**Kick-off memo: robot arm for hospital medicine stores**

The national hospital supply agency is tendering for a six-axis articulated robot arm, supplied with a suction tool. It will pick medicine cartons from racks and set them on a conveyor, work now done by hand at night. Technicians at each hospital will maintain it. We plan for 300 arms a year.

**What it must do**
- Reach 909 mm from the first, vertical axis to the wrist centre.
- Carry 5 kg at the flange, with its centre of mass up to 50 mm in front of the flange and 50 mm off its axis, for two shifts a day.
- Lift cartons of up to 1 kg with the suction tool.
- Swing at least 280° about the vertical axis. Every axis must reach 250°/s.
- Repeat a position within ±0.05 mm.

**Where it must fit**
- The existing tables have four M10 threads on a 165 mm square, between rails 230 mm apart.
- The upper arm and everything beyond it reach between racks, so no link may be wider than 260 mm.
- Two people lift it into place: 50 kg at most.
- Tools follow ISO 9409-1-31.5-4-M5.
- The agency's control cabinet supplies 200 V servo outputs and 24 V through one 72-pole connector, size 16B. Air comes in a 4 mm tube.

**Conditions**
- Indoors, with carton dust and regular wiping. No motor cable may run outside the arm, where cartons would catch it.
- It must not lose its position when it is unplugged, or during routine service.
- If the control fails, no link may be driven into another. Whatever gives way must be replaceable on site.

**Cost**
The tender is decided largely on price. Aim for a works cost of €11,000 without the cabinet. Processes and suppliers are open.

## Design

## What 5 kg at full stretch asks of the joints

Two shifts a day mean that the rated torques, not the peaks, must hold the arm up. I estimate 15.5 kg for the upper arm with its motors, 3.5 for the elbow, 4.5 for the forearm and 2 for wrist and tool.

- J2, arm level: 9.81 × (15.5 × 0.20 + 3.5 × 0.47 + 4.5 × 0.74 + 2 × 0.93 + 5 × 1.02) = 147 N m.
- J3, forearm level: 9.81 × (3.5 × 0.03 + 4.5 × 0.30 + 2 × 0.49 + 5 × 0.58) = 52 N m.
- J5: 49 N × 0.145 m = 7.1 N m, and about 1 for the wrist itself. J4 sees the same with the wrist bent.
- J6: 49 N × 0.05 m = 2.5 N m.
- J1 lifts no weight and works only against inertia, about 12 kg m² at full stretch.

| Axis | Needs, N m | Motor | Belt × reducer | Rated / peak, N m | Speed, °/s |
|---|---|---|---|---|---|
| J1 | inertia | 400 W | 1.25 × 80 | 88 / 265 | 360 |
| J2 | 147 | 750 W | 1.25 × 100 | 178 / 433 | 288 |
| J3 | 52 | 400 W | 1 × 80 | 63 / 137 | 420 |
| J4 | 8.1 | 100 W | 1.6 × 50 | 16 / 34 | 444 |
| J5 | 8.1 | 50 W | 1 × 80 | 8.9 / 26 | 450 |
| J6 | 2.5 | 50 W | 1 × 50 | 5.6 / 16 | 720 |

J1's peak brings the stretched arm to 250°/s in 12 × 4.4 / 265 = 0.20 s. Strain wave reducers suit the repeatability target, and each brings its own crossed roller bearing. At J6 that bearing takes 41 N m of tilt and sees about 5. J2's output is held by eight M8 on Ø66: 433 / 0.033 / 8 = 1.6 kN each.

## Getting the layout between the racks

| Choice | Taken | Rejected, and why |
|---|---|---|
| Upper arm | Fork at both ends: reducer left, hollow trunnion right | One-sided arm with leads through the reducer: a hollow size 32 unit is rated 118 N m, and J2 needs 147 |
| J2 motor | Crosswise in the arm, with a belt | On the joint's axis: it would stand 83 + 126 = 209 mm from the middle, and with 115 on the other side make 324 mm |
| J6 motor | In the forearm, through a belt and mitre gears | In line in the wrist: it must stand in front of J5's reducer, which moves the flange out by 85 mm and raises the payload's moment on J5 from 7.1 to 11.1 N m, above its 8.9 |
| Large links | Sand castings | Milled from solid: the upper arm alone needs a 575 × 170 × 145 mm block, 38 kg |

Links of 440 and 438 mm, with offsets of 30 and 40 mm, give the reach. The J1 motor stands upright in the base behind the axis and leaves the centre free for the leads.

The mitre gears have 0.1 mm of backlash at 10 mm radius. Behind 50:1, that moves the suction cup, 57 mm off the axis, by 0.1 / 10 / 50 × 57 = 0.011 mm. Tilting J5 also turns J6 slightly, which the controller must take out.

## Stops that give way

J1 to J5 each land on a buffer 1° past their range.

- **J1:** a lug on the shoulder meets a steel post with a nylon cushion. The peak torque gives 2.6 kN, and 2.6 kN × 29.5 mm / 578 mm³ = 133 MPa in the post's 17 × 12 mm root, below mild steel's yield of 235. In a crash the post should bend over and be replaced. The lug must outlast it: 26 mm wide, its root might reach 190 MPa, above the casting's yield of about 165. At 31 mm it has (31 / 26)² = 1.42 times the section modulus, and 190 / 1.42 = 134 MPa is below that at peak torque. But the post yields only at 235 / 133 = 1.77 times the load, when the lug sees 237 MPa and gives first. It must become a screwed-on steel piece that outlasts the post. The thicker flanks cost three degrees of swing.
- **J2:** 433 N m at 80 mm is 5.4 kN. On 14 × 15.5 mm of nylon that is 25 MPa.
- **J3:** 1.7 kN on 14 × 7.5 mm, 16 MPa.
- **J4:** without a stop, a runaway would twist the leads until their 200 V cores tear. Inside the neck, the head of an M5 screw meets a nylon block under two of the reducer's flange screws, which leaves 290°, less than one turn. 34 N m at 37.5 mm is 0.9 kN. The round head beds in by about 0.3 mm, until 3.1 × 4 mm of nylon carry it at 73 MPa. A full-speed crash, 0.5 × 0.17 × 7.75² = 5 J on an estimated 0.17 kg m², should crush about 3 of the 5 mm in front of the block's screws.
- **J5:** the wrist's flanks land on a urethane block in the fork.

## Pieces, materials and processes

At 300 a year and this price, sand castings pay for the large hollow shapes. Moulds pay only for small covers and seals.

| Pieces | Material | Process | What it asks of the shape |
|---|---|---|---|
| Base, shoulder, upper arm and its covers, elbow housing, forearm | A356 | Sand cast, milled, painted | Draft, 1.5 to 3.5 mm of stock on most machined faces, openings for the cores |
| Turntable, trunnions, neck, hollow pulleys | 6061-T6 | Turned, drilled | Fits that must be true to each other in one chucking |
| Wrist body, tool plate, motor blocks, clip bar | 6061-T6 | Milled or sawn | Straight access to every seat |
| Elbow cap, fork covers | ABS | Moulded, painted | 2.5 mm walls, drafted bosses |
| Tool flange, cup stem | Stainless 303 | Turned | Bare faces |
| Cross shaft, bearing spacer | C45 | Turned | |
| Stop block | S235 | Laser, milled | Flat profile |
| Panels, zero plate, five motor plates | S235 | Laser | Flat |
| J1 motor plate, hatch | 5052 | Laser | Flat; the J1 plate spreads the motor's heat |
| Arm buffers, J4 buffer, stop cushion | PA6 | Milled | |
| Wrist buffer | TPU | Milled | |
| Cable tubes | Acetal | Turned | Eased mouths |
| Lip rings; gaskets | NBR; foam | Moulded; laser | |
| Boards | FR4 | Etched | |

Bought complete are the servos with brakes and absolute encoders, the closed and greased reducers, belts, ten stock pulleys, mitre gears, sealed bearings, connectors and the vacuum parts. J5 and J6 use the same types of motor, belt, pulley and motor plate. One fork cover fits both sides.

## Leads and air along the arm

The leads are loose fine-stranded cores in braided sleeves. They rise through a 30 mm tube in J1, cross J2 and J3 through trunnions of 65 and 52 mm bore, and pass J4 in a 15 mm tube. The belts of J2, J3 and J5 run on the left, away from them. Six clips leave each stretch the twist of one joint only.

Two 3.6 V cells behind a cover on the rear panel keep the encoders' turn counts with the plug pulled. The board must give each its own diode, so that they can be changed one at a time.

The air tube leaves on top of the forearm and runs in a loop to the tool. The cup seals on Ø30: at 0.5 bar of vacuum, 707 mm² × 0.05 N/mm² = 35 N, against 10 N for a 1 kg carton.

## Building it and opening it again

The J1 reducer, turntable and shoulder go into the base from above, the J1 motor from below. The upper arm slips over the shoulder. Its reducer comes in from the left and is screwed to the shoulder from the right, before the trunnion closes that side. The elbow and wrist follow in the same way. The harness, tested on the bench, is drawn in from the base, and the clips go on after it. Covers come off with their screws and expose the belts and motors of J2 to J6. Those of J1 are reached through the floor, so the arm must come off its table. Whether the hospitals' technicians can do that is to be asked; if not, the base needs a side hatch. A 4 mm pin zeroes every axis but J4, which takes a key.

## Check against the brief

| Target | Verdict |
|---|---|
| Reach 909 mm | Met: 30 + 440 + √(438² + 40²) = 909.8 |
| 5 kg, two shifts | Static torques are covered on estimated masses, J5 by only a tenth; heating to be tested, reducer life to be worked out |
| 1 kg carton | Static grip from above covered; from the carton's front, to be worked out; at speed, to be tested |
| Swing 280° | Met: 327° |
| 250°/s | Gearing allows 288 on the slowest axis at 6,000 rpm; under load, to be tested |
| ±0.05 mm | To be tested |
| Rails 230 mm | Met: foot 202, turning J1 lug 2 × √(106² + 15.5²) = 214 |
| Links 260 mm | Met: 230 over the upper arm's covers |
| 50 kg | Estimated 45; to be weighed |
| Table, tool, connector, air | Met: four Ø11 holes on 165 mm; four M5 on Ø31.5; 72 poles, size 16B; 4 mm tube |
| No motor cable outside | Met from the base's connector onward; the tool's air tube does run outside |
| Dust and wiping | Gaskets, lip rings and sealed bearings; to be tested |
| Position kept | Provided by the cells; to be tested. A belt change loses the axis's zero, which its pin or key restores; the agency must say whether that is routine service |
| Links kept apart | Missed in part: the stops part neighbouring links, with full-speed crashes to be tested, but at J2 125° and J3 55° the forearm would strike the base. The stop pads must end the forward travel of both axes sooner, at angles still to be worked out, which costs reach near the base. At J5 115°, the suction tool's stem can also strike the forearm: 68.5 × sin 115° − 57 × cos 65° = 38 mm from its axis, inside the skin at 52. J5 must stop sooner or the stem be moved |
| Replaceable on site | Post, cushion and buffers are held by screws, but J5's lie behind the wrist, which must come out first, and J4's inside the neck, which comes off only after the forearm and its leads. Those jobs, and access to the others in the built arm, are to be tested. The J1 lug, cast on the shoulder and weaker than the post, misses this until it is a screwed-on piece |
| €11,000 | Not costed, and quotes are needed before release; castings, stock pulleys, equal wrist motors and belts, and the common fork cover serve it |

Weak spots, and what they call for:
- A full-speed J2 crash should crush the nylon by about 5 mm, which uses up nearly all the 4° before the arm's hatch meets the shoulder. Ending J2's forward travel sooner widens that gap.
- J6 has no hard stop, so a runaway J6 would wind up the tool's air tube. It needs a stop that allows its two turns, or a rotary air joint.
- The ejector's valve is normally open, because a shut one would drop the carton in a power cut. It keeps the ejector pulling but uses air while the arm is unplugged, so the supply needs a hand valve. The spare valve beside it is normally shut, so that its free port doesn't blow.

## Stops: still open

The model below still has J2 and J3 pads that let the forearm strike the base, a cast J1 lug that gives before its post, a J5 travel that lets the tool's stem strike the forearm, and no J6 stop or rotary air joint. These hold up its release, and the casting patterns must wait for them.

design.py (build123d, millimetres) builds the pieces and their assembly, and ends with product, the parts list, where each made piece names the folder of its shop programs. Its other words: bodies: what moves as one, the first standing still; joins: how the copies of a body hold; joints: a tree, each at 0 in the pose drawn; couples: gears, screws, belts and cables; cables: drawn only; order: each copy with the way it comes from, and how far; show: about six seconds of the product at work; stands: false if it is held, hung or bolted down; mounted: what a wall, door or bench holds; yearly: how many are made in a year; spec: the ratings, loads, sizes and flows of such a product; drives: what moves each axis; tools: tool points with their payload; unit: two parts of one bought reducer or screw. Part 1 of 4:

FILE: design.py
"""Six-axis industrial arm, 909 mm reach and 5 kg payload, with a suction tool.

Each link has its own frame: x forward or along the link, y to the robot's left, z up.
The belts of J2, J3 and J5 run on the left; the harness and the belt of J6 on the right.
"""
import math
from bisect import bisect
from collections import namedtuple
from functools import cache
from itertools import accumulate

from build123d import *


# ---------------------------------------------------------------- axes and pose
SHOULDER_HEIGHT, SHOULDER_OFFSET = 375, 30
UPPER_ARM_LENGTH, ELBOW_OFFSET, FOREARM_LENGTH, FLANGE_DISTANCE = 440, 40, 438, 86.5
SWING, LEAN, DROOP = 37, 33.5, 72
RANGE = {1: (-163.5, 163.5), 2: (-85, 125), 3: (-185, 55), 4: (-145, 145), 5: (-115, 115), 6: (-360, 360)}  # from the zero pose: upper arm upright, forearm level

# ---------------------------------------------------------------- shop practice
STOCK, DRAFT, LEAD_IN = 2.5, 1, 0.5
PLAY, WIDE_PLAY, PRESS = 0.04, 0.12, 0.02  # the play comes off a small or a wide pilot's diameter, PRESS is the grip of a bearing or dowel
LIGHT_PRESS = 0.004  # the grip of a thin bearing ring on a solid journal
FLOAT, SQUEEZE = 0.6, 1 / 3  # end room of a support bearing, and the share by which a foam gasket is pressed
GASKET, FOAM = 1, 1.5  # the gasket of a cover, pressed and free
SLEEVE, SLEEVE_SUNK = {3: (4.5, 3.2, 6), 4: (6, 4.3, 4)}, {3: 1, 4: 1.5}  # steel sleeves round the cover screws locate gasket and cover and take the preload
Thread = namedtuple("Thread", "pitch core clear head key")
METRIC = {3: Thread(0.5, 2.5, 3.4, 5.5, 2.5), 4: Thread(0.7, 3.3, 4.5, 7, 3), 5: Thread(0.8, 4.2, 5.5, 8.5, 4),
          6: Thread(1, 5, 6.6, 10, 5), 8: Thread(1.25, 6.8, 9, 13, 6), 10: Thread(1.5, 8.5, 11, 16, 8), 12: Thread(1, 11, 12.5, 18, 10)}
WASHER = {4: (9, 0.8), 5: (10, 1), 8: (16, 1.6), 10: (20, 2)}  # captive, ISO 10673

# ---------------------------------------------------------------- outer shapes
# An outline is a list of discs (u, v, radius), anticlockwise, joined by tangents; a negative radius is a hollow.
BASE_HEIGHT, BARREL_R, BARREL_TOP = 220, 99.5, 201
FOOT_HALF, FOOT_THICK, FOOT_CORNER = 101, 14, 8
BOX_BACK, BOX_HALF, BOX_EAVES, BOX_RIDGE = 113, 64, 190, 36
RIB_FRONT, RIB_HALF = 102, 14
BOX_BLEND, BARREL_BLEND, FOOT_BLEND = 12, 12, 4
SEAM = 2  # gap between two links

COLLAR_R, COLLAR_TOP, DRUM_R, HUB_HALF = 89, 270, 68, 54
COLLAR_BOTTOM = BASE_HEIGHT + SEAM
NECK_ROWS = [(266, -87, 87, 87, 2), (273, -82, 80, 82, 2), (281, -69, 72, 70, 2.2), (289, -54, 67, 58, 2.7),  # z, x from, x to, half width, fullness
             (300, -45, 66, 52, 3.4), (325, -41, 70, 51, 4.5), (350, -38, 78, 51, 5), (372, -35, 84, 51, 5)]
PAD_HALF, LUG_HALF, LUG_FRONT, LUG_TOP, LUG_ROOT_TOP, LUG_BLEND = 24, 15.5, 106, 232, 258, 8

ARM_OUTLINE = [(0, 0, 71), (185, -494, -450), (270, -494, -450), (446, 0, 57), (130, -1928, 2000)]
ARM_HALF, CHEEK_INSIDE = 86, HUB_HALF + SEAM
ARM_FRONT, CROTCH_LOW, CROTCH_HIGH = -42, 76, 312
ARM_DOME = [(-71, 29, 4.5), (175, 29, 4.5), (240, 27, 3.6), (440, 22, 3), (503, 21, 3)]  # x, height, fullness

ELBOW_ROWS = [(-69, -18, 8, 20, 2.5), (-66, -28, 22, 35, 2.8), (-58, -39, 40, 46, 3.2), (-42, -48, 61, 51, 3.4), (-20, -53, 79, 52, 3.4),  # x, z from, z to
              (10, -54, 91, 52, 3.4), (45, -48, 93, 52, 3.3), (72, -38, 93, 52, 2.9), (92, -22, 92, 52, 2.3), (107, -11, 92, 52, 2)]
ELBOW_NOSE, ELBOW_DRUM_R, RING_R, CAP_SEAM = 104, 50, 49, -20  # RING_R: the drum where it stands out behind the seam

NECK_FROM, NECK_TO, NECK_R = ELBOW_NOSE + SEAM, 147, 48
CONE_R, CONE_END, CONE_END_R = 49, 207, 51
FORK_OUTLINE = [(209, -43, 3), (335, 548, 600), (FOREARM_LENGTH, 0, 46), (335, -548, 600), (209, 43, 3)]
FORK_HALF, FORK_INSIDE, FORK_CROTCH, CROTCH_R = 48, 31.5, 372, 12
FORK_GAP = [(FOREARM_LENGTH + 76, 81, 4), (FORK_CROTCH - 36, 81, 4), (FORK_CROTCH - CROTCH_R, 40, -CROTCH_R)]  # its upper half; the crotch's edges are rounded to clear the tool flange
FORK_DOME = [(206, 9, 5), (250, 15, 5), (310, 19.5, 5), (484, 19.5, 5)]
WRIST_HALF, WRIST_R, WRIST_FACE = 30, 36, 51

# ---------------------------------------------------------------- reducers, motors, belts and bearings
# A reducer's z = 0 is its flange's input side. od, thick, pcd, count, screw, start: the flange; nose, below: the body under it;
# out_*: the output face; race: the inner ring of its crossed roller bearing; proud: how far it stands out of the body;
# shaft, reach: the input end; bore, in_*: a hollow input.
# All six come closed and greased from a reducer maker, who finishes flange, pin holes and shaft end to order
Reducer = namedtuple("Reducer", "od thick pcd count screw start body nose below out_z out_d out_pcd out_count out_screw race proud shaft reach bore in_pcd in_screw", defaults=(0, 0, 0))
REDUCER = {1: Reducer(147, 11, 132, 12, 5, 15, 115, 115, 32.5, 25, 88, 72, 12, 5, 88, 3, 54, 39.5, 36, 45, 4),
           2: Reducer(130, 10, 120, 12, 5, 15, 110, 70, 5, 53, 84, 66, 8, 8, 84, 3, 14, 27),
           3: Reducer(101, 7, 93, 12, 4, 15, 85, 56, 3, 37.5, 66, 52, 12, 5, 66, 3, 14, 25),
           4: Reducer(84, 7, 74, 12, 3, 15, 64, 64, 28.5, 20, 48, 40, 12, 3, 48, 3, 32, 35.5, 19, 25.5, 3),
           5: Reducer(72, 8, 65, 8, 3, 22.5, 58, 30, 2, 29.5, 40, 32, 6, 3, 40, 3, 8, 17),
           6: Reducer(60, 5, 70, 4, 4, 45, 58, 52, 18, 22, 57, 47, 6, 3, 40, 9, 8, 41)}  # square flange
RATIO = {1: 80, 2: 100, 3: 80, 4: 50, 5: 80, 6: 50}
PILOT = 2  # depth of the recess that centres a piece on a reducer
OUTPUT_SPIGOT = (36, 5)  # centres the cast hubs of J2 and J3
CLOCK_DOWEL, J6_DOWEL_AT = (4, 8), (26, 17.5)  # one dowel clocks each bolt ring between the base and the tool
OUTPUT_DOWEL = {**dict.fromkeys(REDUCER, CLOCK_DOWEL), 2: (6, 16)}
DIAMOND_LAND, DIAMOND_FLANK = 0.8, 30  # its free half bears on two lands this wide, and is ground back at this angle beside them

Motor = namedtuple("Motor", "frame length pilot pcd count screw shaft reach")
MOTOR_750, MOTOR_400 = Motor(80, 126, 70, 90, 4, 5, 19, 35), Motor(60, 114, 50, 70, 4, 4, 14, 30)
MOTOR_100, MOTOR_50 = Motor(40, 101, 30, 46, 2, 4, 8, 25), Motor(40, 88, 30, 46, 2, 4, 8, 25)
MOTOR = {1: MOTOR_400, 2: MOTOR_750, 3: MOTOR_400, 4: MOTOR_100, 5: MOTOR_50, 6: MOTOR_50}
MOTOR_FLANGE, ENCODER_LENGTH = 8, 14
MOTOR_PLUG = {40: 9, 60: 12, 80: 12}  # by frame: round keyed plugs, which pass the cable tubes beside the other leads
KEYS, FLAT = {14: (5, 2), 19: (6, 2.5)}, 0.5  # DIN 6885 width and height over the shaft; 8 mm shafts have a flat

# HTD 5M and 3M. tooth: radius, height and root radius on the belt; groove: radius, depth and tip radius on the pulley
Belt = namedtuple("Belt", "pitch width back land tooth groove hub rim face")
HTD5 = Belt(5, 9, 1.1, 0.57, (1.49, 2.06, 0.43), (1.56, 2.16, 0.5), 7, 1.5, 11)
HTD3 = Belt(3, 6, 0.8, 0.38, (0.87, 1.22, 0.26), (0.91, 1.28, 0.3), 5, 1, 7.5)
WIDE_HTD5 = HTD5._replace(width=15, face=17)  # good for 270 N; J2 pulls 94 N rated and 194 N at its peak
GROOVE_FLARE = 7  # degrees on each flank
Stage = namedtuple("Stage", "belt driven driver teeth")
STAGE = {1: Stage(HTD5, 40, 32, 60), 2: Stage(WIDE_HTD5, 40, 32, 88), 3: Stage(HTD5, 32, 32, 116),
         4: Stage(HTD3, 48, 30, 72), 5: Stage(HTD3, 24, 24, 95), 6: Stage(HTD3, 24, 24, 95)}
Pulley = namedtuple("Pulley", "belt teeth bore flanges hub", defaults=(True,))
STOCK_PULLEYS = {"J1 motor pulley": Pulley(HTD5, 32, 14, 1), "Pulley 32T bore 14": Pulley(HTD5, 32, 14, 2), "Pulley 32T bore 19": Pulley(WIDE_HTD5, 32, 19, 2),
                 "Pulley 30T": Pulley(HTD3, 30, 8, 1), "Pulley 24T": Pulley(HTD3, 24, 8, 2),
                 "Plain pulley 40T": Pulley(WIDE_HTD5, 40, 14, 0, hub=False), "Plain pulley 32T": Pulley(HTD5, 32, 14, 0), "Plain pulley 24T": Pulley(HTD3, 24, 8, 0)}
DRIVER = {1: "J1 motor pulley-1", 2: "Pulley 32T bore 19-1", 3: "Pulley 32T bore 14-1", 4: "Pulley 30T-1", 5: "Pulley 24T-1", 6: "Pulley 24T-2"}
FOLLOWER = {1: "J1 pulley-1", 2: "Plain pulley 40T-1", 3: "Plain pulley 32T-1", 4: "J4 pulley-1", 5: "Plain pulley 24T-1", 6: "Plain pulley 24T-2"}
PULLEY_HUB = {8: 17, 14: 32, 19: 36}
HOLLOW_PULLEY_WIDTH = {1: 12, 4: 7}
PULLEY_LIFT = {1: 11, 2: 10, 3: 11, 4: 11, 5: 10.5, 6: 10.5}  # from a motor's face to its pulley's hub
MOTOR_ASIDE = {1: 0, 2: 14, 3: 12, 4: -8, 5: 21.5, 6: -21.5}
PLATE_THICK = {1: 6, 2: 5, 3: 4, 4: 3, 5: 3, 6: 3}
PLATE_SCREW = {1: 5, 2: 5, 3: 5, 4: 4, 5: 4, 6: 4}
TENSION = 2  # a motor plate slides this far each way

Bearing = namedtuple("Bearing", "bore od width")
SUPPORT = {2: Bearing(75, 95, 10), 3: Bearing(60, 78, 10), 5: Bearing(45, 58, 7)}
SHAFT_BEARING, SHAFT_FLOAT = Bearing(8, 16, 5), 0.1  # end room of the outboard bearing
TRUNNION_FLANGE, TRUNNION_PILOT, TRUNNION_BORE = {2: 10, 3: 7, 5: 4}, {2: 100, 3: 85, 5: 58}, {2: 65, 3: 52, 5: 13}
TUBE = {1: (34, 30, 95, 60, 48), 4: (17, 15, 76, 32, 25)}  # outside, bore, length, flange, bolt circle
TUBE_FLANGE = 3
LIP_RING, LIP_WALL, RUBBER_PRESS = {1: (172, 6), 4: (89, 4)}, 1.5, 0.4  # bore, and length in the bore down to the ledge that the ring stands on
LIP_ROOT, LIP_TIP, LIP_SLANT, LIP_FOLD = 1.2, 0.6, 2.3, 0.5
MITRE_TEETH, MITRE_MODULE, MITRE_BACK, MITRE_SCREW, MITRE_HUB, SHAFT_END, SHAFT_COLLAR = 20, 1, 23, 17, 16, 10, 10.5
MITRE_SHIM, MITRE_WAY, GREASE_PORT = (14, 8, 0.5), 30, (0, -4)  # the shim is chosen on the bench to give the J6 gear its mounting distance

# ---------------------------------------------------------------- zeroing and end stops
# In the zero pose a 4 mm pin drops through a pair of reamed holes across each joint; at J4 a 4 mm key lies in a slot across the seam
ZERO_PIN, ZERO_DEPTH, ZERO_SLOT_FLOOR = 4, 6, 46.5
ZERO_AT = {1: (93, 0), 2: (60, -30), 3: (54.5, 0), 5: (41, 35), 6: (25, 180)}  # radius and angle about the joint
ZERO_PLUG = {2: 6, 3: 5, 5: 5}  # set screws close the three holes that lead under a cover
OVERTRAVEL = 1  # degrees past each end of J1 to J5, at which a buffer meets its stop
# Each buffer is squeezed between a pad on the hub and a rib on the cheek; its screw stands in a wide hole and only keeps it in place.
# The drives' peak torques put 25 MPa (J2) and 16 MPa (J3) on it. A crash at full speed, 129 J and 60 J, crushes it by about 5 mm, and it is renewed.
BUFFER_R, BUFFER_SIZE, BUFFER_THICK, BUFFER_CORNER, BUFFER_EYE, BUFFER_SUNK = 80, 20, {2: 18, 3: 10}, 3, 9, 2.5
BUFFER_ANGLES = {2: (45, -37), 3: (154, 206)}
STOP_RIB_RADII, STOP_RIB_CORNER, STOP_RIB_HIGH = (70, 90), 2, {j: thick - 1 for j, thick in BUFFER_THICK.items()}
STOP_PAD_TOP, TRACK_RADII, TRACK_CORNER, TRACK_WALL, RUN_UP = 53.5, (68.5, 92), 4.4, 5, 25  # the pads and the tracks that lead to them
TRACK_FLOOR = {j: CHEEK_INSIDE - thick - 1 for j, thick in BUFFER_THICK.items()}
# The wrist body's flanks land on a buffer of 95 Shore A urethane in the fork's crotch; its two screws bear on steel sleeves.
WRIST_BUFFER, WRIST_BUFFER_THICK, WRIST_BUFFER_CORNER, WRIST_BUFFER_SCREWS = (25, 56), 22, 2, [(0, -5.5), (0, 5.5)]
WRIST_SEAT, WRIST_PAD = FORK_CROTCH + 2, (29, 60)  # milled on a cast pad
# J4 stops inside the neck: the head of an M5 screw in the neck lands on a nylon buffer, which two screws of the reducer's flange hold.
J4_STOP_RADIUS, J4_BUFFER_RADII, J4_BUFFER_THICK, J4_BUFFER_GRIP = 37.5, (33, 41), 10, 5

# ---------------------------------------------------------------- base
J1_SEAT, DECK_UNDER, SEAL_BORE, ACCESS_START = 208, 194, LIP_RING[1][0], -8
FOOT_BOLTS, FOOT_DOWELS = 165, [(82.5, -62), (82.5, 62)]
FOOT_SEAT_D, FOOT_SEAT = 24, FOOT_THICK - 1.5  # spot faces under the foot bolts' washers
FLOOR_OPENING = [(0, 0, 84), (-88, 38, 10), (-88, -38, 10)]
FLOOR_RECESS, FLOOR_THICK, FLOOR_LEDGE = 6, 2, 12.5
FLOOR_SCREWS = [(79, 45.5), (0, 91), (-62, 70.5), (-62, -70.5), (0, -91), (79, -45.5)]
PANEL_HALF, PANEL_FROM, PANEL_TO, PANEL_THICK, REBATE = 58, 8, 194, 4, 4
PLUG_HEIGHT, PLUG_SCREWS, PLUG_CUTOUT = 62, (103, 32), (82, 35)  # size 16B bulkhead housing, EN 175301-801
PLUG_BODY, SOCKET_FLANGE, SOCKET_LENGTH, HOOD_END, GLAND_END = (93, 43), 4, 28, 74, 114
LATCH_PIVOT, LATCH_GRIP, LATCH_THICK = (0, 15, 6), (-25, 48, 2.5), 1.2
AIR_INLET, EARTH_SCREW, LUG_THICK, LUG_LENGTH = (34, 31), (-30, 90), 0.8, 16
UNION_STUD, UNION_HEAD = 12, 16
STOP_X, STOP_THICK, STOP_HEAD, STOP_PROUD, STOP_CORNER, CUSHION_WALL = -103, 12, 13, 13, 2, 1.5
STOP_SUNK, STOP_FOOT, STOP_ROOT, STOP_BLEND, STOP_SCREWS, STOP_FLOOR = 45, (56, 18), 17, 4.5, 42, 12
STOP_SEAT, STOP_HIGH, LINTEL = BASE_HEIGHT - STOP_SUNK, STOP_SUNK + STOP_PROUD, (-92, 46)  # front and half width of the thick wall round the pocket
PANEL_WINDOW = (-44, 44, 22, STOP_SEAT - STOP_FLOOR, 8)
BATTERY_BOARD, BATTERY_COVER, BATTERY_SCREWS, BATTERY_AT, BATTERY_PLUG = (76, 50), (96, 84), (60, 72), (0, 134), -20
CELL_ROWS, HOLDER_PEG, PEG_HOLE = (14, -3.8), (23.25, -6), 2.65  # two AA holders
BATTERY_PAIRS = range(0, 24, 4)  # x of the six pairs of poles in the plug, one for each encoder
BATTERY_LOOP = (-97, -109, 25)  # x of the falling and the rising side of their service loop, and its lowest z
BOARD_THICK, BOARD_MARGIN, BOARD_POST = 1.6, 5, 6
MOTOR_BLOCK, MOTOR_BLOCK_Y, MOTOR_BLOCK_SCREWS, MOTOR_BLOCK_GRIP, J1_PLATE_SCREWS = (56, 20, 30), 45, 16, 12, 40  # two blocks lead the J1 motor's heat up

# ---------------------------------------------------------------- shoulder
TURNTABLE_D, TURNTABLE_THICK, TURNTABLE_PCD = 168, 10, 158
TURNTABLE_TOP = J1_SEAT + REDUCER[1].out_z + TURNTABLE_THICK
ZERO_HEIGHT, ZERO_PLATE, ZERO_SCREWS, ZERO_DOTS = 231, (46, 12, 1.5), [(-19, 0), (0, 0), (19, 0)], [(-10, 0), (10, 0)]
DOG_HOLES = [(-10, 254), (10, 254)]
SHOULDER_EARTH, SHOULDER_POST = ((SHOULDER_OFFSET, SHOULDER_HEIGHT + z) for z in (24, -24))  # on the bare inside of the J2 web, in line with the trunnion's bore
WEB = {2: 9, 3: 7, 4: 7, 5: 4}  # wall that is screwed to a reducer's output

# ---------------------------------------------------------------- upper arm
ARM_DECK, ARM_RIM, ARM_SEAL_WIDTH, SKIM = 68, 5, 18, 2  # seats are skimmed out of the cast deck
ARM_ROOM = [(113, -5, 30), (291, -21, 14), (293, 47, 12), (185, 5, 60), (95, 53, 12)]  # the wall at its first corner feeds the left cheek as it freezes
ARM_WINDOW = (92, 262, -22, 50, 12)
ARM_SCREWS = [(90, -46.5), (185, -37), (280, -37), (383, -45), (492, -22), (492, 22), (383, 53.5), (280, 59.5), (185, 64), (90, 64.5)]
FLANGE_POSTS, COVER_POST = {2: [(0, -60), (0, 60)], 3: [(46.5, 0)]}, {2: 8, 3: 11}  # cover screws on posts in the flanges of J2 and J3
COVER_WALL, COVER_GRIP = 4, 10
GAUGE_POINTS = [(-10, 81, 70.5), (12, 81, 70), (33, 81, 66.5), (420, 68, 55.5), (442, 81, 57), (453, 81, 56.5), (464, 81, 54.5)]  # x, y and level on the left cheek's front edge
HATCH = [(99, -14, 6), (117, -31, 6), (215, -31, 6), (241, -14, 6), (241, 14, 6), (215, 31, 6), (117, 31, 6), (99, 14, 6)]
HATCH_WINDOW, HATCH_SCREWS = (112, 224, -21, 21, 12), [(101, 0), (237, 0), (168, -29), (168, 29)]
HATCH_BED, HATCH_THICK = 40, 2
SPACER_D, SPACER = 6, 2  # hatch and battery cover are screwed down on spacers in their gaskets
Clip = namedtuple("Clip", "bore leg")
SMALL_CLIP, MEDIUM_CLIP, LARGE_CLIP, CLIP_BAND, CLIP_FOOT = Clip(12, 14.5), Clip(14, 15), Clip(18, 17), 2, 2.8
CLIP_PRESS = 1  # a packed bundle is this much thicker than the rubber liner of its clip
ARM_CLIP, POST_CLIP, CLIP_POST = (285, 24), (79, 25), 14
BAR_SIZE, BAR_LENGTH, BAR_AT = 12, 50, (-17, 17)

# ---------------------------------------------------------------- elbow, forearm and wrist
ELBOW_WALL, CAP_WALL, CAP_GRIP, J4_LEDGE, RING_INSIDE = 5, 2.5, 3.5, 49, 41
CAP_GAP, CAP_TAPE = 1.5, 2  # the cap's foam tape, pressed and free
CAP_SCREWS = [(-28, 65), (28, 65), (-14, -41), (14, -41)]
ELBOW_CLIP_X, ELBOW_CLIP_AT, ELBOW_CLIP_TURN = -3, (-31, 39), 147
LOAD_THREADS, ELBOW_TOP, LOAD_PAD = [(73, -10), (73, 10), (93, -10), (93, 10)], 92, 80  # four M4 for the user's fittings
CAP_GATE, FORK_GATE, RIB = (0, 69), (222, 0), 1.8  # the mouldings are fed through the end of a rib, clear of their seals
NECK_PCD, NECK_SPIGOT, NECK_BORE, SPIGOT_LENGTH = 84, 66, 56, 3
SLOT_FROM, SLOT_TO, SLOT_WIDTH, SLOT_FLOOR, SLOT_COUNT = 155, 202, 12, 37, 6
FORK_DECK, FORK_COVER_FROM, FORK_WALL, FORK_GRIP = 38, 206, 2.5, 4
FORK_POCKET = [(215, -38, 4), (335, 548, 596), (FOREARM_LENGTH, 0, 42), (335, -548, 596), (215, 38, 4)]
FORK_SEAL_WINDOW = [(222, -32, 4), (335, 548, 589), (FOREARM_LENGTH, 0, 37), (335, -548, 589), (222, 32, 4)]
FORK_ROOM = [(212, -35, 6), (320, -26, 20), (361, -40, 6), (361, 40, 6), (320, 26, 20), (212, 35, 6)]
FORK_WINDOW = (229, 281, -28, 28, 6)
FORK_POST, CLIP_NOTCH = (222.5, 11), (-9, 23, -9, 9, 8)  # the clip's screw is reached through a notch in the right window
PLUG_WAY, PLUG_WAY_BEHIND, PLUG_WAY_FLOOR = (34, 24, 8), 30, FORK_DECK - 1  # a relief in the deck behind each wrist motor's sockets
FORK_SCREWS = [(x, up * z) for x, z in ((213, 33), (287, 44), (393, 43), (467, 29)) for up in (1, -1)]
SIGNAL_BOARD, SIGNAL_AT, SIGNAL_PLUGS, VALVE_AT = (76, 36), (255, 6), (-17, 0, 17), (255, -14)
PORT_FACE, PORT_INSIDE, AIR_PORTS, TOOL_SOCKET = 46, 38, [(286, -16), (286, 4)], (266, 21)

# ---------------------------------------------------------------- tool flange, ISO 9409-1-31.5-4-M5, and tool
FLANGE_D, FLANGE_PILOT, FLANGE_STEP, FLANGE_RECESS, RECESS_DEPTH, FLANGE_PCD, DOWEL = 63, 40, 2.5, 20, 6, 31.5, 5
FLANGE_THICK = FLANGE_DISTANCE - WRIST_FACE - REDUCER[6].out_z
TOOL_DOWEL = (DOWEL, 12)  # pressed into the tool plate; its diamond head slides into the flange's H7 hole
TOOL_THICK, STEM_OFFSET, STEM_TOP, STEM_STEP, STEM_END, STEM_D, CUP_HIGH = 8, 57, -18, 48, 98, 14, 33
TOOL_OUTLINE = [(0, 0, 34), (STEM_OFFSET, 0, 20)]
FILTER, FILTER_X, FILTER_SCREWS, FILTER_PORT = (44, 13, 34), -6, [(-24, 0), (12, 0)], 14
FITTING_HIGH = 14  # a straight key passes between the filter and its elbows to the four flange screws


# ---------------------------------------------------------------- outlines, frames and lofts
def block(u0, u1, v0, v1, r):
    """A rectangle with round corners, as an outline."""
    return [(u0 + r, v0 + r, r), (u1 - r, v0 + r, r), (u1 - r, v1 - r, r), (u0 + r, v1 - r, r)]


def inset(outline, by):
    return [(u, v, r - by) for u, v, r in outline]


def both_hands(half):
    """A whole outline from its half on the side of +v."""
    return [*half, *((u, -v, r) for u, v, r in half[::-1])]


def ring(diameter, count, centre=(0, 0), start=0):
    turns = [math.radians(start + 360 * k / count) for k in range(count)]
    return [(centre[0] + diameter / 2 * math.cos(t), centre[1] + diameter / 2 * math.sin(t)) for t in turns]


def polar(radius, angle, centre=(0, 0), aside=0):
    cos, sin = math.cos(math.radians(angle)), math.sin(math.radians(angle))
    return centre[0] + radius * cos - aside * sin, centre[1] + radius * sin + aside * cos


def sector(centre, start, end, radii, past, r=TRACK_CORNER):
    """Part of a ring as an outline. Its ends are parallel to the radii at the angles start and end, and lie past them."""
    inner, outer = radii
    first, last = ([(*polar(radius, angle, centre, hand * (past - r)), r) for radius in (inner + r, outer - r)] for angle, hand in ((start, -1), (end, 1)))
    return [*first, (*centre, outer), *last[::-1], (*centre, -inner)]


def grid(us, vs):
    return [(u, v) for u in us for v in vs]


def arcs(outline):
    """Start, middle and end of the outline's arc on each of its discs."""
    pairs = zip(outline, outline[1:] + outline[:1])
    leave = [math.atan2(b[1] - a[1], b[0] - a[0]) - math.acos((a[2] - b[2]) / math.dist(a[:2], b[:2])) for a, b in pairs]
    found = []
    for k, (u, v, r) in enumerate(outline):
        turn = (leave[k] - leave[k - 1]) % math.copysign(math.tau, r)
        found.append([(u + r * math.cos(leave[k - 1] + f * turn), v + r * math.sin(leave[k - 1] + f * turn)) for f in (0, 0.5, 1)])
    return found


def wrap(outline):
    if len(outline) == 1:
        return Face(Wire.make_circle(outline[0][2], Plane(origin=outline[0][:2])))
    bows = arcs(outline)
    return Face(Wire([edge for k, bow in enumerate(bows) for edge in (Edge.make_line(bows[k - 1][2], bow[0]), Edge.make_three_point_arc(*bow))]))


def way(side):
    """The direction "+X", "-Y" and so on. On a side, u and v are the other two axes in their order, and levels count outward."""
    return Vector(*(int(side[0] + "1") * (side[1] == axis) for axis in "XYZ"))


def view(side, level):
    plane = {"X": Plane.YZ, "Y": Plane.XZ, "Z": Plane.XY}[side[1]]
    return Plane(way(side) * level, plane.x_dir, plane.z_dir)


def spot(side, level, u=0, v=0):
    return view(side, level).from_local_coords((u, v, 0))


def facing(side, level, u=0, v=0, inward=False):
    """A frame on that side, with its z outward or inward and its x along u."""
    return Plane(spot(side, level, u, v), view(side, 0).x_dir, way(side) * (-1 if inward else 1)).location


def prism(side, outline, start, end, taper=0, mode=Mode.ADD):
    return extrude(view(side, start) * wrap(outline), abs(end - start), dir=way(side) * math.copysign(1, end - start), taper=taper, mode=mode)


def drafted(side, *levels, mode=Mode.ADD):
    """A ruled body through (level, outline) pairs."""
    return loft([view(side, level) * wrap(outline) for level, outline in levels], ruled=True, mode=mode)


def parted(outline, half, mode=Mode.ADD):
    """A body across y that has the outline at both ends and its draft from y = 0."""
    return drafted("+Y", (-half, outline), (0, inset(outline, -lean(half))), (half, outline), mode=mode)


def lean(depth, angle=DRAFT):
    return depth * math.tan(math.radians(angle))


def turned(*points, at=Location(), mode=Mode.ADD):
    """A body of revolution about z from (radius, z) corners."""
    section = Face(Wire.make_polygon([(r, 0, z) for r, z in points]))
    return revolve(at * section, Axis.Z.located(at), mode=mode)


def section(x, y0, y1, high, fullness, half):
    """A superellipse across x, y0 to y1 wide and +-high tall, with draft from z = 0; half: the upper half only."""
    y, wide = (y0 + y1) / 2, (y1 - y0) / 2
    slant = min(lean(high, 2 * DRAFT), 0.6 * wide)
    turns = [k * math.pi / 400 for k in range(401)]
    rise = [math.sin(t) ** (2 / fullness) if 0 < k < 400 else 0 for k, t in enumerate(turns)]
    fine = [(y + (wide - slant * r) * math.copysign(abs(math.cos(t)) ** (2 / fullness), math.cos(t)), high * r) for t, r in zip(turns, rise)]
    run = [0, *accumulate(math.dist(a, b) for a, b in zip(fine, fine[1:]))]
    step = run[-1] / 14
    places = [(bisect(run, step * k) - 1, step * k) for k in range(1, 14)]
    points = [fine[0], *([a + (b - a) * (s - run[i]) / (run[i + 1] - run[i]) for a, b in zip(fine[i], fine[i + 1])] for i, s in places), fine[-1]]
    edges = [Edge.make_spline([(x, p[0], up * p[1]) for p in points], [Vector(0, -slant, end * up * high).normalized() * step for end in (1, -1)],
                              parameters=list(range(15)), scale=False) for up in (1, -1)]
    return Wire([edges[0], Edge.make_line((x, y0, 0), (x, y1, 0))] if half else edges)


def even(rows, count):
    """Rows at even steps, on curves that pass through the given ones and never overshoot them."""
    steps = [math.hypot(b[0] - a[0], max(abs(v - u) for u, v in zip(a[1:4], b[1:4]))) for a, b in zip(rows, rows[1:])]
    rates = [[(v - u) / h for u, v in zip(a, b)] for a, b, h in zip(rows, rows[1:], steps)]
    slopes = [rates[0], *([2 * p * q / (p + q) if p * q > 0 else 0 for p, q in zip(a, b)] for a, b in zip(rates, rates[1:])), rates[-1]]
    out = []
    for i in range(count):
        s, k = i * sum(steps) / (count - 1), 0
        while k < len(steps) - 1 and s > steps[k]:
            s, k = s - steps[k], k + 1
        t, h = s / steps[k], steps[k]
        out.append([(1 + 2 * t) * (1 - t) ** 2 * a + t * (1 - t) ** 2 * h * p + t * t * (3 - 2 * t) * b + t * t * (t - 1) * h * q
                    for a, b, p, q in zip(rows[k], rows[k + 1], slopes[k], slopes[k + 1])])
    return out


def sculpted(rows, at=Plane.XY, half=False, count=20):
    """A smooth solid through rows (x, y from, y to, height, fullness)."""
    return Solid.make_loft([at * section(*row, half) for row in even(rows, count)])


def hollow(rows, wall):
    """The rows of the room inside a wall."""
    near = [(rows[max(k - 1, 0)], rows[min(k + 1, len(rows) - 1)]) for k in range(len(rows))]
    return [(row[0], *(row[i] + sign * wall * math.hypot(1, (b[i] - a[i]) / (b[0] - a[0])) for i, sign in ((1, 1), (2, -1), (3, -1))), row[4])
            for row, (a, b) in zip(rows, near)]


def between(table, x):
    """The values of a table at x, which its first column rises through."""
    k = min(max(bisect([row[0] for row in table], x), 1), len(table) - 1)
    a, b = table[k - 1], table[k]
    return [p + (q - p) * (x - a[0]) / (b[0] - a[0]) for p, q in zip(a[1:], b[1:])]


def dome(outline, crown, ends, wall=0, start=None):
    """A domed cover over an outline, from STOCK below its rim at z = 0. ends: the discs that it closes round; start: the x of a square end."""
    rim = wrap(inset(outline, wall)).outer_wire()
    points = sorted((p.X, p.Y) for p in rim.positions([k / 600 for k in range(600)]))
    flanks = [[p for p in points if up * p[1] > 0 and (start is None or p[0] > start + 4)] for up in (-1, 1)]
    first, last = ends[0][0] if start is None else start, ends[-1][0]
    below = STOCK + bool(wall)
    rows = []
    for x in (first + (last - first) * k / 16 for k in range(start is None, 16)):
        high, fullness = between(crown, x)
        rows.append((x, *between(flanks[0], x), *between(flanks[1], x), high - wall + below, fullness))
    for u, _, r in ends:
        for turn in map(math.radians, (0, 15, 30, 42, 54, 64, 72, 78, 82)):
            x, wide = u + (1 if u == last else -1) * (r - wall) * math.sin(turn), (r - wall) * math.cos(turn)
            high, fullness = between(crown, x)
            rows.append((x, -wide, wide, (high - wall + below) * (1 - math.sin(turn) ** fullness) ** (1 / fullness), fullness - (fullness - 2.6) * math.sin(turn) ** 2))
    return sculpted(sorted(rows), Plane.XY.offset(-below), half=True, count=48)


# ---------------------------------------------------------------- machined features
# kind of a Cut: "face", "outline", "pocket", "track" (a curved pocket), "fit" for a finished bore with a lead-in, or "line" for a fit that is finished
# from the far side, in one clamping with the bore that it is in line with. cored: diameter of the hole that is cast in it.
Cut = namedtuple("Cut", "name side outline top floor kind cored", defaults=("pocket", 0))
# kind of Holes: "drill", "sink" (flat floor), "ream", "tap" (blind) or "tap through"
Holes = namedtuple("Holes", "name side level spots d depth kind", defaults=("drill",))


def disc(diameter, centre=(0, 0)):
    return [(*centre, diameter / 2)]


def centred(width, height, r, centre=(0, 0)):
    return block(centre[0] - width / 2, centre[0] + width / 2, centre[1] - height / 2, centre[1] + height / 2, r)


def moved(spots, by):
    return [(u + by[0], v + by[1], *rest) for u, v, *rest in spots]


def corners(width, height, centre=(0, 0)):
    return moved(grid((-width / 2, width / 2), (-height / 2, height / 2)), centre)


def board_holes(size, centre=(0, 0)):
    return corners(size[0] - 2 * BOARD_MARGIN, size[1] - 2 * BOARD_MARGIN, centre)


def drill_size(holes):
    return {"drill": holes.d, "ream": round(holes.d - 0.2, 1)}.get(holes.kind) or METRIC[holes.d].core


def drilled_depth(holes):
    """How deep the full diameter of the drill goes under a blind thread or a reamed hole."""
    return holes.depth + (3 * METRIC[holes.d].pitch if holes.kind == "tap" else 1)


def machine(*features):
    """Takes cuts and holes out of the piece that is being built."""
    for f in features:
        if isinstance(f, Holes):
            shape = [(0, 0.5), (f.d / 2, 0.5), (f.d / 2, -f.depth), (0, -f.depth)]
            if f.kind in ("tap", "ream"):
                core = drill_size(f) / 2
                shape[3:] = [(core, -f.depth), (core, -drilled_depth(f)), (0, -drilled_depth(f) - 0.6 * core)]
            add([turned(*shape, at=facing(f.side, f.level, *at), mode=Mode.PRIVATE) for at in f.spots], mode=Mode.SUBTRACT)
        elif f.kind in ("fit", "line"):
            u, v, r = f.outline[0]
            turned((0, 0), (r + LEAD_IN, 0), (r, -LEAD_IN), (r, f.floor - f.top), (0, f.floor - f.top), at=facing(f.side, f.top, u, v), mode=Mode.SUBTRACT)
        else:
            prism(f.side, f.outline, f.floor, f.top, mode=Mode.SUBTRACT)


def flange_spots(j, centre=(0, 0)):
    return ring(REDUCER[j].pcd, REDUCER[j].count, centre, REDUCER[j].start)


def trunnion_spots(j, centre=(0, 0)):
    return ring(REDUCER[j].pcd, 6, centre, 30 * (j == 3))  # at J3, screws and dowel make room for a cover post


def output_spots(j, centre=(0, 0)):
    return ring(REDUCER[j].out_pcd, REDUCER[j].out_count, centre, 180 / REDUCER[j].out_count)


def flange_dowel(j, centre=(0, 0)):
    return [J6_DOWEL_AT] if j == 6 else ring(REDUCER[j].pcd, 1, centre, 180 * (j == 3))


def output_dowel(j, centre=(0, 0)):
    return ring(REDUCER[j].out_pcd, 1, centre)


def dowel_hole(side, level, spots, depth=CLOCK_DOWEL[1] / 2 + 0.5, d=CLOCK_DOWEL[0]):
    return Holes("dowel hole", side, level, spots, d, depth, "ream")


def zero_hole(j, side, level, depth=ZERO_DEPTH, centre=(0, 0), turn=0):
    return Holes(f"J{j} zero hole", side, level, [polar(ZERO_AT[j][0], ZERO_AT[j][1] + turn, centre)], ZERO_PIN, depth, "ream")


def plug_thread(j, side, level, centre):
    return Holes(f"J{j} plug thread", side, level, [polar(*ZERO_AT[j], centre)], ZERO_PLUG[j], ZERO_PLUG[j] + 1.5, "tap")


def sleeve_seats(side, level, spots, screw):
    return Holes("sleeve seats", side, level, spots, SLEEVE[screw][0] + 0.1, SLEEVE_SUNK[screw], "sink")


def pitch_radius(belt, teeth):
    return teeth * belt.pitch / math.tau


def centres(j):
    """Distance between the pulleys, from the belt's length."""
    belt, driven, driver, teeth = STAGE[j]
    large, small = pitch_radius(belt, driven), pitch_radius(belt, driver)
    free = (teeth * belt.pitch - math.pi * (large + small)) / 4
    return free + math.sqrt(free ** 2 - (large - small) ** 2 / 2)


ALONG = {j: math.sqrt(centres(j) ** 2 - MOTOR_ASIDE[j] ** 2) for j in STAGE}
AXIS_AT = {1: (0, 0), 2: (0, 0), 3: (UPPER_ARM_LENGTH, 0), 4: (0, ELBOW_OFFSET), 5: (FOREARM_LENGTH, 0), 6: (FOREARM_LENGTH, 0)}
MOTOR_AT = {1: (-ALONG[1], 0), 2: (ALONG[2], MOTOR_ASIDE[2]), 4: (MOTOR_ASIDE[4], ELBOW_OFFSET - ALONG[4]),
            **{j: (AXIS_AT[j][0] - ALONG[j], MOTOR_ASIDE[j]) for j in (3, 5, 6)}}
PLATE_SLOTS = {1: corners(J1_PLATE_SCREWS, 2 * MOTOR_BLOCK_Y, (ALONG[1], 0)), 2: corners(100, 52), 3: corners(40, 78), 4: [(-26, 0), (26, 0)], 5: [(-29, 0), (29, 0)]}
PLATE_OUTLINE = {1: [(-25, -25, 6), (38, -46, 9), (84, -46, 9), (88, -22, 5), (ALONG[1], 0, -17), (88, 22, 5), (84, 46, 9), (38, 46, 9), (-25, 25, 6)],  # forked: it comes off the harness sideways
                 2: centred(118, 82, 8), 3: centred(64, 92, 8),
                 4: [(-16, -16, 5), (16, -16, 5), (26, 0, 6), (16, 16, 5), (-16, 16, 5), (-26, 0, 6)],
                 5: [(-16, -16, 5), (16, -16, 5), (30, 0, 6), (16, 16, 5), (-16, 16, 5), (-30, 0, 6)]}
PLATE_SLOTS[6] = PLATE_SLOTS[5]
DECK = {2: ARM_DECK, 3: ARM_DECK, 5: FORK_DECK}
HUB = {2: HUB_HALF, 3: HUB_HALF, 5: WRIST_HALF}
OUTPUT_LEVEL = {j: DECK[j] + REDUCER[j].thick - REDUCER[j].out_z for j in DECK}


def hub_features(j, centre, cast=True):
    """What a link between two cheeks needs: a recess for the reducer on the left, a seat for the support bearing on the right."""
    unit, bearing, half, face = REDUCER[j], SUPPORT[j], HUB[j], OUTPUT_LEVEL[j]
    inside, floor, web = WEB[j] - face, half - bearing.width - FLOAT, WEB[j] + cast * SKIM
    seat = [Cut("output seat", "+Y", disc(unit.out_d + 2, centre), face + PILOT, face, cored=30), Cut("output pilot", "+Y", disc(OUTPUT_SPIGOT[0], centre), face, face - web - 1, "line", 30)]
    return [Cut("reducer recess", "+Y", disc(unit.body + 2, centre), half, face + PILOT, cored=cast * 30),
            *(seat if cast else [Cut("output pilot", "+Y", disc(unit.out_d, centre), face + PILOT, face, "fit")]),
            Holes("output screws", "+Y", face, output_spots(j, centre), METRIC[unit.out_screw].clear, web),
            dowel_hole("+Y", face, output_dowel(j, centre), web + 0.5, OUTPUT_DOWEL[j][0] - PRESS),
            Cut("bearing seat", "-Y", disc(bearing.od + PLAY / 2, centre), half, floor, "fit", cast * (bearing.od - 10)),
            Cut("way to the output screws", "-Y", disc(bearing.od - 4, centre), floor, RING_INSIDE - 1 if cast else inside, cored=cast * (bearing.od - 10)),
            *[Cut("seat of the output screws", "-Y", disc(bearing.od - 10, centre), inside + SKIM, inside, cored=30)] * cast]


def landings(j):
    """The angles on the shoulder or the elbow at which the two buffers stand when they land; the stop pad lies between them."""
    ends, hand = (RANGE[j][0] - OVERTRAVEL, RANGE[j][1] + OVERTRAVEL), -1 if j == 2 else 1
    return sorted(math.remainder(angle + 90 + hand * end, 360) for angle, end in zip(BUFFER_ANGLES[j], ends))


def buffer_tracks(j, centre):
    """Their ends are the stop faces."""
    first, last = landings(j)
    return [Cut("buffer track", "-Y", sector(centre, start, start + RUN_UP, TRACK_RADII, BUFFER_SIZE / 2), HUB_HALF + 6, TRACK_FLOOR[j], "track") for start in (first - RUN_UP, last)]


def stop_features(j, centre):
    return [*buffer_tracks(j, centre), zero_hole(j, "-Y", HUB_HALF, centre=centre, turn=90)]


def cheek_bore(j, side):
    return REDUCER[j].body if side == "+Y" else TRUNNION_PILOT[j]


def cheek_features(j, inside):
    """Seats in both cheeks of a fork: the reducer's on the left, and the trunnion's on the right, which is bored in line with it."""
    unit, at, deck = REDUCER[j], AXIS_AT[j], DECK[j]
    return [dowel_hole("+Y", deck, flange_dowel(j, at), deck - inside + 0.5)] + [
        f for side, spots, kind in (("+Y", flange_spots(j, at), "fit"), ("-Y", trunnion_spots(j, at), "line")) for f in (
            Cut(f"J{j} flange seat", side, disc(unit.od + 0.6, at), deck + SKIM, deck, cored=cheek_bore(j, side) - 2 * STOCK),
            Cut(f"J{j} bore", side, disc(cheek_bore(j, side), at), deck, inside - 1, kind, cheek_bore(j, side) - 2 * STOCK),
            Holes(f"J{j} flange threads", side, deck, spots, unit.screw, deck - inside, "tap through"))]


def plate_features(j, side, deck, inside, bed):
    return [Cut(f"J{j} motor bed", side, centred(*bed, 8, MOTOR_AT[j]), deck + SKIM, deck),
            Holes(f"J{j} plate threads", side, deck, moved(PLATE_SLOTS[j], MOTOR_AT[j]), PLATE_SCREW[j], *((14, "tap") if j == 2 else (deck - inside, "tap through")))]


TURNTABLE_SPOTS, TURNTABLE_DOWEL = ring(TURNTABLE_PCD, 8), ring(TURNTABLE_PCD, 1, start=22.5)
FOOT_SPOTS, SEAL_LEDGE = corners(FOOT_BOLTS, FOOT_BOLTS), BASE_HEIGHT - LIP_RING[1][1]
PANEL_SCREWS = grid((-52, 52), (16, 101, 186))
SOCKET_SCREWS, BATTERY_SPOTS = corners(*PLUG_SCREWS, (0, PLUG_HEIGHT)), corners(*BATTERY_SCREWS, BATTERY_AT)
BASE_FEATURES = [
    Cut("underside", "-Z", block(-122, 106, -104, 104, 1), STOCK, 0, "face"),
    Cut("floor recess", "-Z", inset(FLOOR_OPENING, -FLOOR_LEDGE), 0, -FLOOR_RECESS),
    Cut("floor gasket rebate", "-Z", inset(FLOOR_OPENING, -REBATE), -FLOOR_RECESS, -FLOOR_RECESS - GASKET),
    Holes("floor threads", "-Z", -FLOOR_RECESS, FLOOR_SCREWS, 4, 8, "tap"),
    Holes("foot bolts", "-Z", 0, FOOT_SPOTS, METRIC[10].clear, FOOT_THICK),
    Holes("foot dowels", "-Z", 0, FOOT_DOWELS, 6, 8, "ream"),
    Holes("foot bolt seats", "+Z", FOOT_THICK, FOOT_SPOTS, FOOT_SEAT_D, FOOT_THICK - FOOT_SEAT, "sink"),
    Cut("top", "+Z", block(-122, 106, -92, 92, 1), BASE_HEIGHT + STOCK, BASE_HEIGHT, "face"),
    Cut("seal bore", "+Z", disc(SEAL_BORE), BASE_HEIGHT, SEAL_LEDGE, "fit", SEAL_BORE - 4 * STOCK),
    Cut("J1 flange seat", "+Z", disc(SEAL_BORE - 2 * LIP_WALL), SEAL_LEDGE, J1_SEAT, cored=REDUCER[1].body - 2 * STOCK),
    Cut("J1 bore", "+Z", disc(REDUCER[1].body), J1_SEAT, DECK_UNDER - 1, "fit", REDUCER[1].body - 2 * STOCK),
    Cut("stop pocket", "+Z", inset(centred(STOP_THICK, STOP_FOOT[0], STOP_BLEND, (STOP_X, 0)), -WIDE_PLAY), BASE_HEIGHT, STOP_SEAT),
    dowel_hole("+Z", J1_SEAT, flange_dowel(1)), zero_hole(1, "+Z", BASE_HEIGHT),
    Holes("J1 flange threads", "+Z", J1_SEAT, flange_spots(1), 5, J1_SEAT - DECK_UNDER, "tap through"),
    Holes("ways to the shoulder screws", "+Z", J1_SEAT, ring(TURNTABLE_PCD, 8, start=ACCESS_START), 10, 22),
    Holes("stop threads", "+Z", STOP_SEAT, ring(STOP_SCREWS, 2, (STOP_X, 0), 90), 6, STOP_FLOOR, "tap through"),
    Cut("panel face", "-X", block(-68, 68, -4, BASE_HEIGHT + 4, 1), BOX_BACK + 7, BOX_BACK, "face"),
    Cut("gasket rebate", "-X", inset(block(*PANEL_WINDOW), -REBATE), BOX_BACK, BOX_BACK - GASKET),
    Holes("room behind the screws of socket and battery cover", "-X", BOX_BACK, SOCKET_SCREWS + BATTERY_SPOTS[1::2], 5, 2, "sink"),
    Holes("panel threads", "-X", BOX_BACK, PANEL_SCREWS, 4, 8, "tap")]

J2_CENTRE = (SHOULDER_OFFSET, SHOULDER_HEIGHT)
SHOULDER_FEATURES = [
    *[Cut("drum face", side, disc(2 * DRUM_R + 4, J2_CENTRE), HUB_HALF + STOCK, HUB_HALF, "face") for side in ("+Y", "-Y")],
    *hub_features(2, J2_CENTRE), *stop_features(2, J2_CENTRE),
    Holes("earth thread", "+Y", OUTPUT_LEVEL[2], [SHOULDER_EARTH], 4, WEB[2] + SKIM, "tap through"),
    Holes("clip post thread", "+Y", OUTPUT_LEVEL[2], [SHOULDER_POST], 4, WEB[2] + SKIM, "tap through"),
    Cut("zero pad", "+Y", block(-PAD_HALF - 2, PAD_HALF + 2, COLLAR_BOTTOM - 4, COLLAR_TOP - 2, 1), COLLAR_R + 2, COLLAR_R + 0.5, "face"),
    Holes("zero plate threads", "+Y", COLLAR_R + 0.5, moved(ZERO_SCREWS, (0, ZERO_HEIGHT)), 3, 8.5, "tap through"),
    Holes("threads for a range dog", "+Y", COLLAR_R + 0.5, DOG_HOLES, 6, 8, "tap"),
    Cut("skirt", "-Z", block(-92, LUG_FRONT + 4, -92, 92, 1), STOCK - COLLAR_BOTTOM, -COLLAR_BOTTOM, "face"),
    Cut("turntable seat", "-Z", disc(TURNTABLE_D), -COLLAR_BOTTOM, -TURNTABLE_TOP, "fit", 142),
    dowel_hole("-Z", -TURNTABLE_TOP, TURNTABLE_DOWEL), zero_hole(1, "-Z", -COLLAR_BOTTOM, LUG_ROOT_TOP - COLLAR_BOTTOM - 4),  # on the lug's neutral axis
    Holes("turntable threads", "-Z", -TURNTABLE_TOP, TURNTABLE_SPOTS, 5, 10, "tap")]

ARM_SEAT, FORK_SEAT = ARM_HALF - GASKET, FORK_HALF - GASKET  # of the covers' gaskets

BUFFER_SPOTS = {j: [polar(BUFFER_R, angle, AXIS_AT[j]) for angle in angles] for j, angles in BUFFER_ANGLES.items()}
POST_SCREWS = [at for j, spots in FLANGE_POSTS.items() for at in moved(spots, AXIS_AT[j])]
UPPER_ARM_FEATURES = [
    *[Cut("cover rim", side, inset(ARM_OUTLINE, -3), ARM_HALF + STOCK, ARM_SEAT, "face") for side in ("+Y", "-Y")],
    *cheek_features(2, CHEEK_INSIDE), *cheek_features(3, CHEEK_INSIDE),
    zero_hole(2, "-Y", ARM_DECK, ARM_DECK - CHEEK_INSIDE + 0.5), zero_hole(3, "-Y", ARM_DECK + SKIM, ARM_DECK + SKIM - CHEEK_INSIDE + 0.5, AXIS_AT[3]),
    *plate_features(2, "+Y", ARM_DECK, CHEEK_INSIDE, (123, 84)), *plate_features(3, "+Y", ARM_DECK, CHEEK_INSIDE, (70, 94)),
    *[f for side in ("+Y", "-Y") for f in (Holes("cover threads", side, ARM_SEAT, ARM_SCREWS, 4, 10.5, "tap"), sleeve_seats(side, ARM_SEAT, ARM_SCREWS, 4))],
    Cut("clip bed", "-Y", moved(block(-20, 20, -30, 10, 8), ARM_CLIP), ARM_DECK + SKIM, ARM_DECK),
    Holes("clip thread", "-Y", ARM_DECK, [ARM_CLIP], 4, 7, "tap"),
    Cut("clip post bed", "-Y", disc(22, POST_CLIP), ARM_DECK + SKIM, ARM_DECK),
    Holes("clip post thread", "-Y", ARM_DECK, [POST_CLIP], 4, 9.5, "tap"),
    Holes("buffer threads", "-Y", ARM_DECK + SKIM, BUFFER_SPOTS[2] + BUFFER_SPOTS[3], 4, ARM_DECK + SKIM - CHEEK_INSIDE, "tap through"),
    plug_thread(3, "-Y", ARM_DECK + SKIM, AXIS_AT[3]),
    *[Holes("gauge point", "-Z", level, [(x, y)], 3, 2.5, "sink") for x, y, level in GAUGE_POINTS],
    Cut("hatch bed", "-Z", block(89, 252, -40, 40, 10), 2 - ARM_FRONT, HATCH_BED),
    Holes("hatch threads", "-Z", HATCH_BED, HATCH_SCREWS, 3, 8.5, "tap through")]

RING_FACE = {"+Y": OUTPUT_LEVEL[3] - WEB[3] - SKIM, "-Y": RING_INSIDE}  # where the two rings of the elbow's drum begin
RING_FOOT = math.sqrt(RING_R ** 2 - (CAP_SEAM - SKIM) ** 2) - 0.1  # the cap's seat is milled right up to the rings
CAP_SEATS = [block(-66, 66, RING_FOOT, 90, 9.5), block(-66, 66, -66, -RING_FOOT, 9.5)]
ELBOW_FEATURES = [
    *[Cut("drum face", side, disc(2 * ELBOW_DRUM_R + 22), HUB_HALF + STOCK, HUB_HALF, "face") for side in ("+Y", "-Y")],
    *hub_features(3, (0, 0)), *stop_features(3, (0, 0)),
    Cut("J4 zero slot", "-Y", centred(2 * ZERO_DEPTH + ZERO_PIN, ZERO_PIN, 1.9, (ELBOW_NOSE, ELBOW_OFFSET)), HUB_HALF, ZERO_SLOT_FLOOR),
    Cut("nose", "+X", disc(116, AXIS_AT[4]), ELBOW_NOSE + 3, ELBOW_NOSE, "face"),
    Cut("J4 bore", "+X", disc(REDUCER[4].body, AXIS_AT[4]), ELBOW_NOSE, ELBOW_NOSE - 11, "fit", REDUCER[4].body - 2 * STOCK),
    Holes("J4 flange threads", "+X", ELBOW_NOSE, flange_spots(4, AXIS_AT[4])[4:] + flange_spots(4, AXIS_AT[4])[:2], 3, 10, "tap through"),
    Holes("J4 buffer threads", "+X", ELBOW_NOSE, flange_spots(4, AXIS_AT[4])[2:4], 3, 10, "tap through"),
    dowel_hole("+X", ELBOW_NOSE, flange_dowel(4, AXIS_AT[4])),
    *[Cut("cap seat", "-X", outline, ELBOW_DRUM_R / 2 + SKIM, -CAP_SEAM) for outline in (*CAP_SEATS, block(-RING_FACE["-Y"], RING_FACE["+Y"], -60, -20, 9.5))],
    Cut("clip bed", "-X", disc(19.6, ELBOW_CLIP_AT), SKIM - ELBOW_CLIP_X, -ELBOW_CLIP_X),
    Holes("clip thread", "-X", -ELBOW_CLIP_X, [ELBOW_CLIP_AT], 4, 7, "tap"),
    Cut("J4 motor ledges", "-X", block(-40.5, 26.5, -27, 11, 9.5), SKIM - J4_LEDGE, -J4_LEDGE),
    Holes("J4 plate threads", "-X", -J4_LEDGE, moved(PLATE_SLOTS[4], MOTOR_AT[4]), 4, 9, "tap"),
    Holes("cap threads", "-X", -CAP_SEAM, CAP_SCREWS, 3, 8, "tap"), sleeve_seats("-X", -CAP_SEAM, CAP_SCREWS, 3),
    Holes("load threads", "+Z", ELBOW_TOP, LOAD_THREADS, 4, 7, "tap")]

SLOT = Cut("screw slot", "+Y", block(SLOT_FROM, SLOT_TO, -SLOT_WIDTH / 2, SLOT_WIDTH / 2, 1.6), CONE_END_R, SLOT_FLOOR)
NECK_SPOTS, NECK_DOWEL = ring(NECK_PCD, SLOT_COUNT), ring(NECK_PCD, 1, start=90)
VALVE_SCREWS = [(-33, 0), (33, 0)]
FOREARM_FEATURES = [
    *[Cut("cover rim", side, block(FORK_COVER_FROM - 1.5, 500, -66, 66, 10), FORK_HALF + STOCK + 1, FORK_SEAT) for side in ("+Y", "-Y")],
    *cheek_features(5, FORK_INSIDE), zero_hole(5, "+Y", FORK_SEAT, FORK_SEAT - FORK_INSIDE + 0.5, AXIS_AT[5]), plug_thread(5, "+Y", FORK_SEAT, AXIS_AT[5]),
    *plate_features(5, "+Y", FORK_DECK, FORK_INSIDE, (78, 44)), *plate_features(6, "-Y", FORK_DECK, FORK_INSIDE, (78, 44)),
    *[Cut(f"way for the J{j} plugs", side, moved(centred(*PLUG_WAY, MOTOR_AT[j]), (-PLUG_WAY_BEHIND, 0)), FORK_DECK + SKIM, PLUG_WAY_FLOOR) for j, side in ((5, "-Y"), (6, "+Y"))],
    *[f for side in ("+Y", "-Y") for f in (Holes("cover threads", side, FORK_SEAT, FORK_SCREWS, 3, 8, "tap"), sleeve_seats(side, FORK_SEAT, FORK_SCREWS, 3))],
    *[Cut("bed of board or valve", side, block(214, 294, -24, 26, 8), FORK_DECK + SKIM, FORK_DECK) for side in ("+Y", "-Y")],
    Holes("board threads", "+Y", FORK_DECK, board_holes(SIGNAL_BOARD, SIGNAL_AT), 3, FORK_DECK - FORK_INSIDE, "tap through"),
    Holes("valve threads", "-Y", FORK_DECK, moved(VALVE_SCREWS, VALVE_AT), 3, FORK_DECK - FORK_INSIDE, "tap through"),
    Holes("clip post thread", "+Y", FORK_DECK, [FORK_POST], 4, FORK_DECK - FORK_INSIDE, "tap through"),
    Cut("way to the clip", "-Y", moved(block(*CLIP_NOTCH), FORK_POST), FORK_DECK + SKIM, FORK_INSIDE - 1),
    Cut("port face", "+Z", block(253, 298, -26, 33, 10), PORT_FACE + 6, PORT_FACE),
    Holes("air ports", "+Z", PORT_FACE, AIR_PORTS, 12, PORT_FACE - PORT_INSIDE, "tap through"),
    Holes("tool socket thread", "+Z", PORT_FACE, [TOOL_SOCKET], 12, PORT_FACE - PORT_INSIDE, "tap through"),
    Cut("buffer seat", "+Z", block(WRIST_SEAT, WRIST_SEAT + 24, -27, 27, 10), WRIST_PAD[1] / 2 + 1, -WRIST_PAD[1] / 2 - 1),
    Holes("buffer threads", "+X", WRIST_SEAT, WRIST_BUFFER_SCREWS, 4, 7, "tap through"),
    Cut("neck face", "-X", disc(2 * CONE_R + 4), STOCK - NECK_TO, -NECK_TO, "face"),
    Cut("spigot seat", "-X", disc(NECK_SPIGOT), -NECK_TO, -NECK_TO - SPIGOT_LENGTH - 1, "fit", 60),
    dowel_hole("-X", -NECK_TO, NECK_DOWEL),
    Holes("neck screws", "-X", -NECK_TO, NECK_SPOTS, METRIC[5].clear, SLOT_FROM - NECK_TO)]

WRIST_OUTLINE = [(0, 0, WRIST_R), (WRIST_FACE - 1, 1 - WRIST_HALF, 1), (WRIST_FACE - 1, WRIST_HALF - 1, 1)]
WRIST_FEATURES = [
    *hub_features(5, (0, 0), cast=False), zero_hole(5, "+Y", WRIST_HALF, 5),
    Cut("J6 bore", "+X", disc(REDUCER[6].nose), WRIST_FACE, WRIST_FACE - REDUCER[6].below - 0.5, "fit"),
    Cut("way for the mitre gear", "+X", disc(MITRE_WAY), WRIST_FACE - REDUCER[6].below - 0.5, 21),
    dowel_hole("+X", WRIST_FACE, flange_dowel(6)),
    Holes("grease port", "+Z", WRIST_R, [GREASE_PORT], 5, 9.5, "tap through"),  # the mitre gears run in EP grease, which the sealed bearings keep in
    Holes("J6 flange threads", "+X", WRIST_FACE, flange_spots(6), 4, 9, "tap")]

TOOL_SCREWS, DOWEL_SPOT = ring(FLANGE_PCD, 4, start=45), ring(FLANGE_PCD, 1, start=90)
TOOL_PLATE_FEATURES = [
    Cut("pilot seat", "-Z", disc(FLANGE_PILOT), PILOT, 0, "fit"),
    Holes("flange screws", "-Z", 0, TOOL_SCREWS, METRIC[5].clear, TOOL_THICK),
    Holes("dowel hole", "-Z", 0, DOWEL_SPOT, DOWEL - PRESS, TOOL_THICK + 0.5, "ream"),
    Holes("stem hole", "-Z", PILOT, [(STEM_OFFSET, 0)], 10.2, TOOL_THICK + PILOT),
    Holes("filter threads", "+Z", TOOL_THICK, FILTER_SCREWS, 3, TOOL_THICK + PILOT, "tap through"),
    Holes("counterbores", "+Z", TOOL_THICK, TOOL_SCREWS, 9.5, 5, "sink")]


def clearance(name, side, level, spots, screw, depth):
    return Holes(name, side, level, spots, METRIC[screw].clear, depth)


def tube_spots(j):
    return ring(TUBE[j][4], 3)
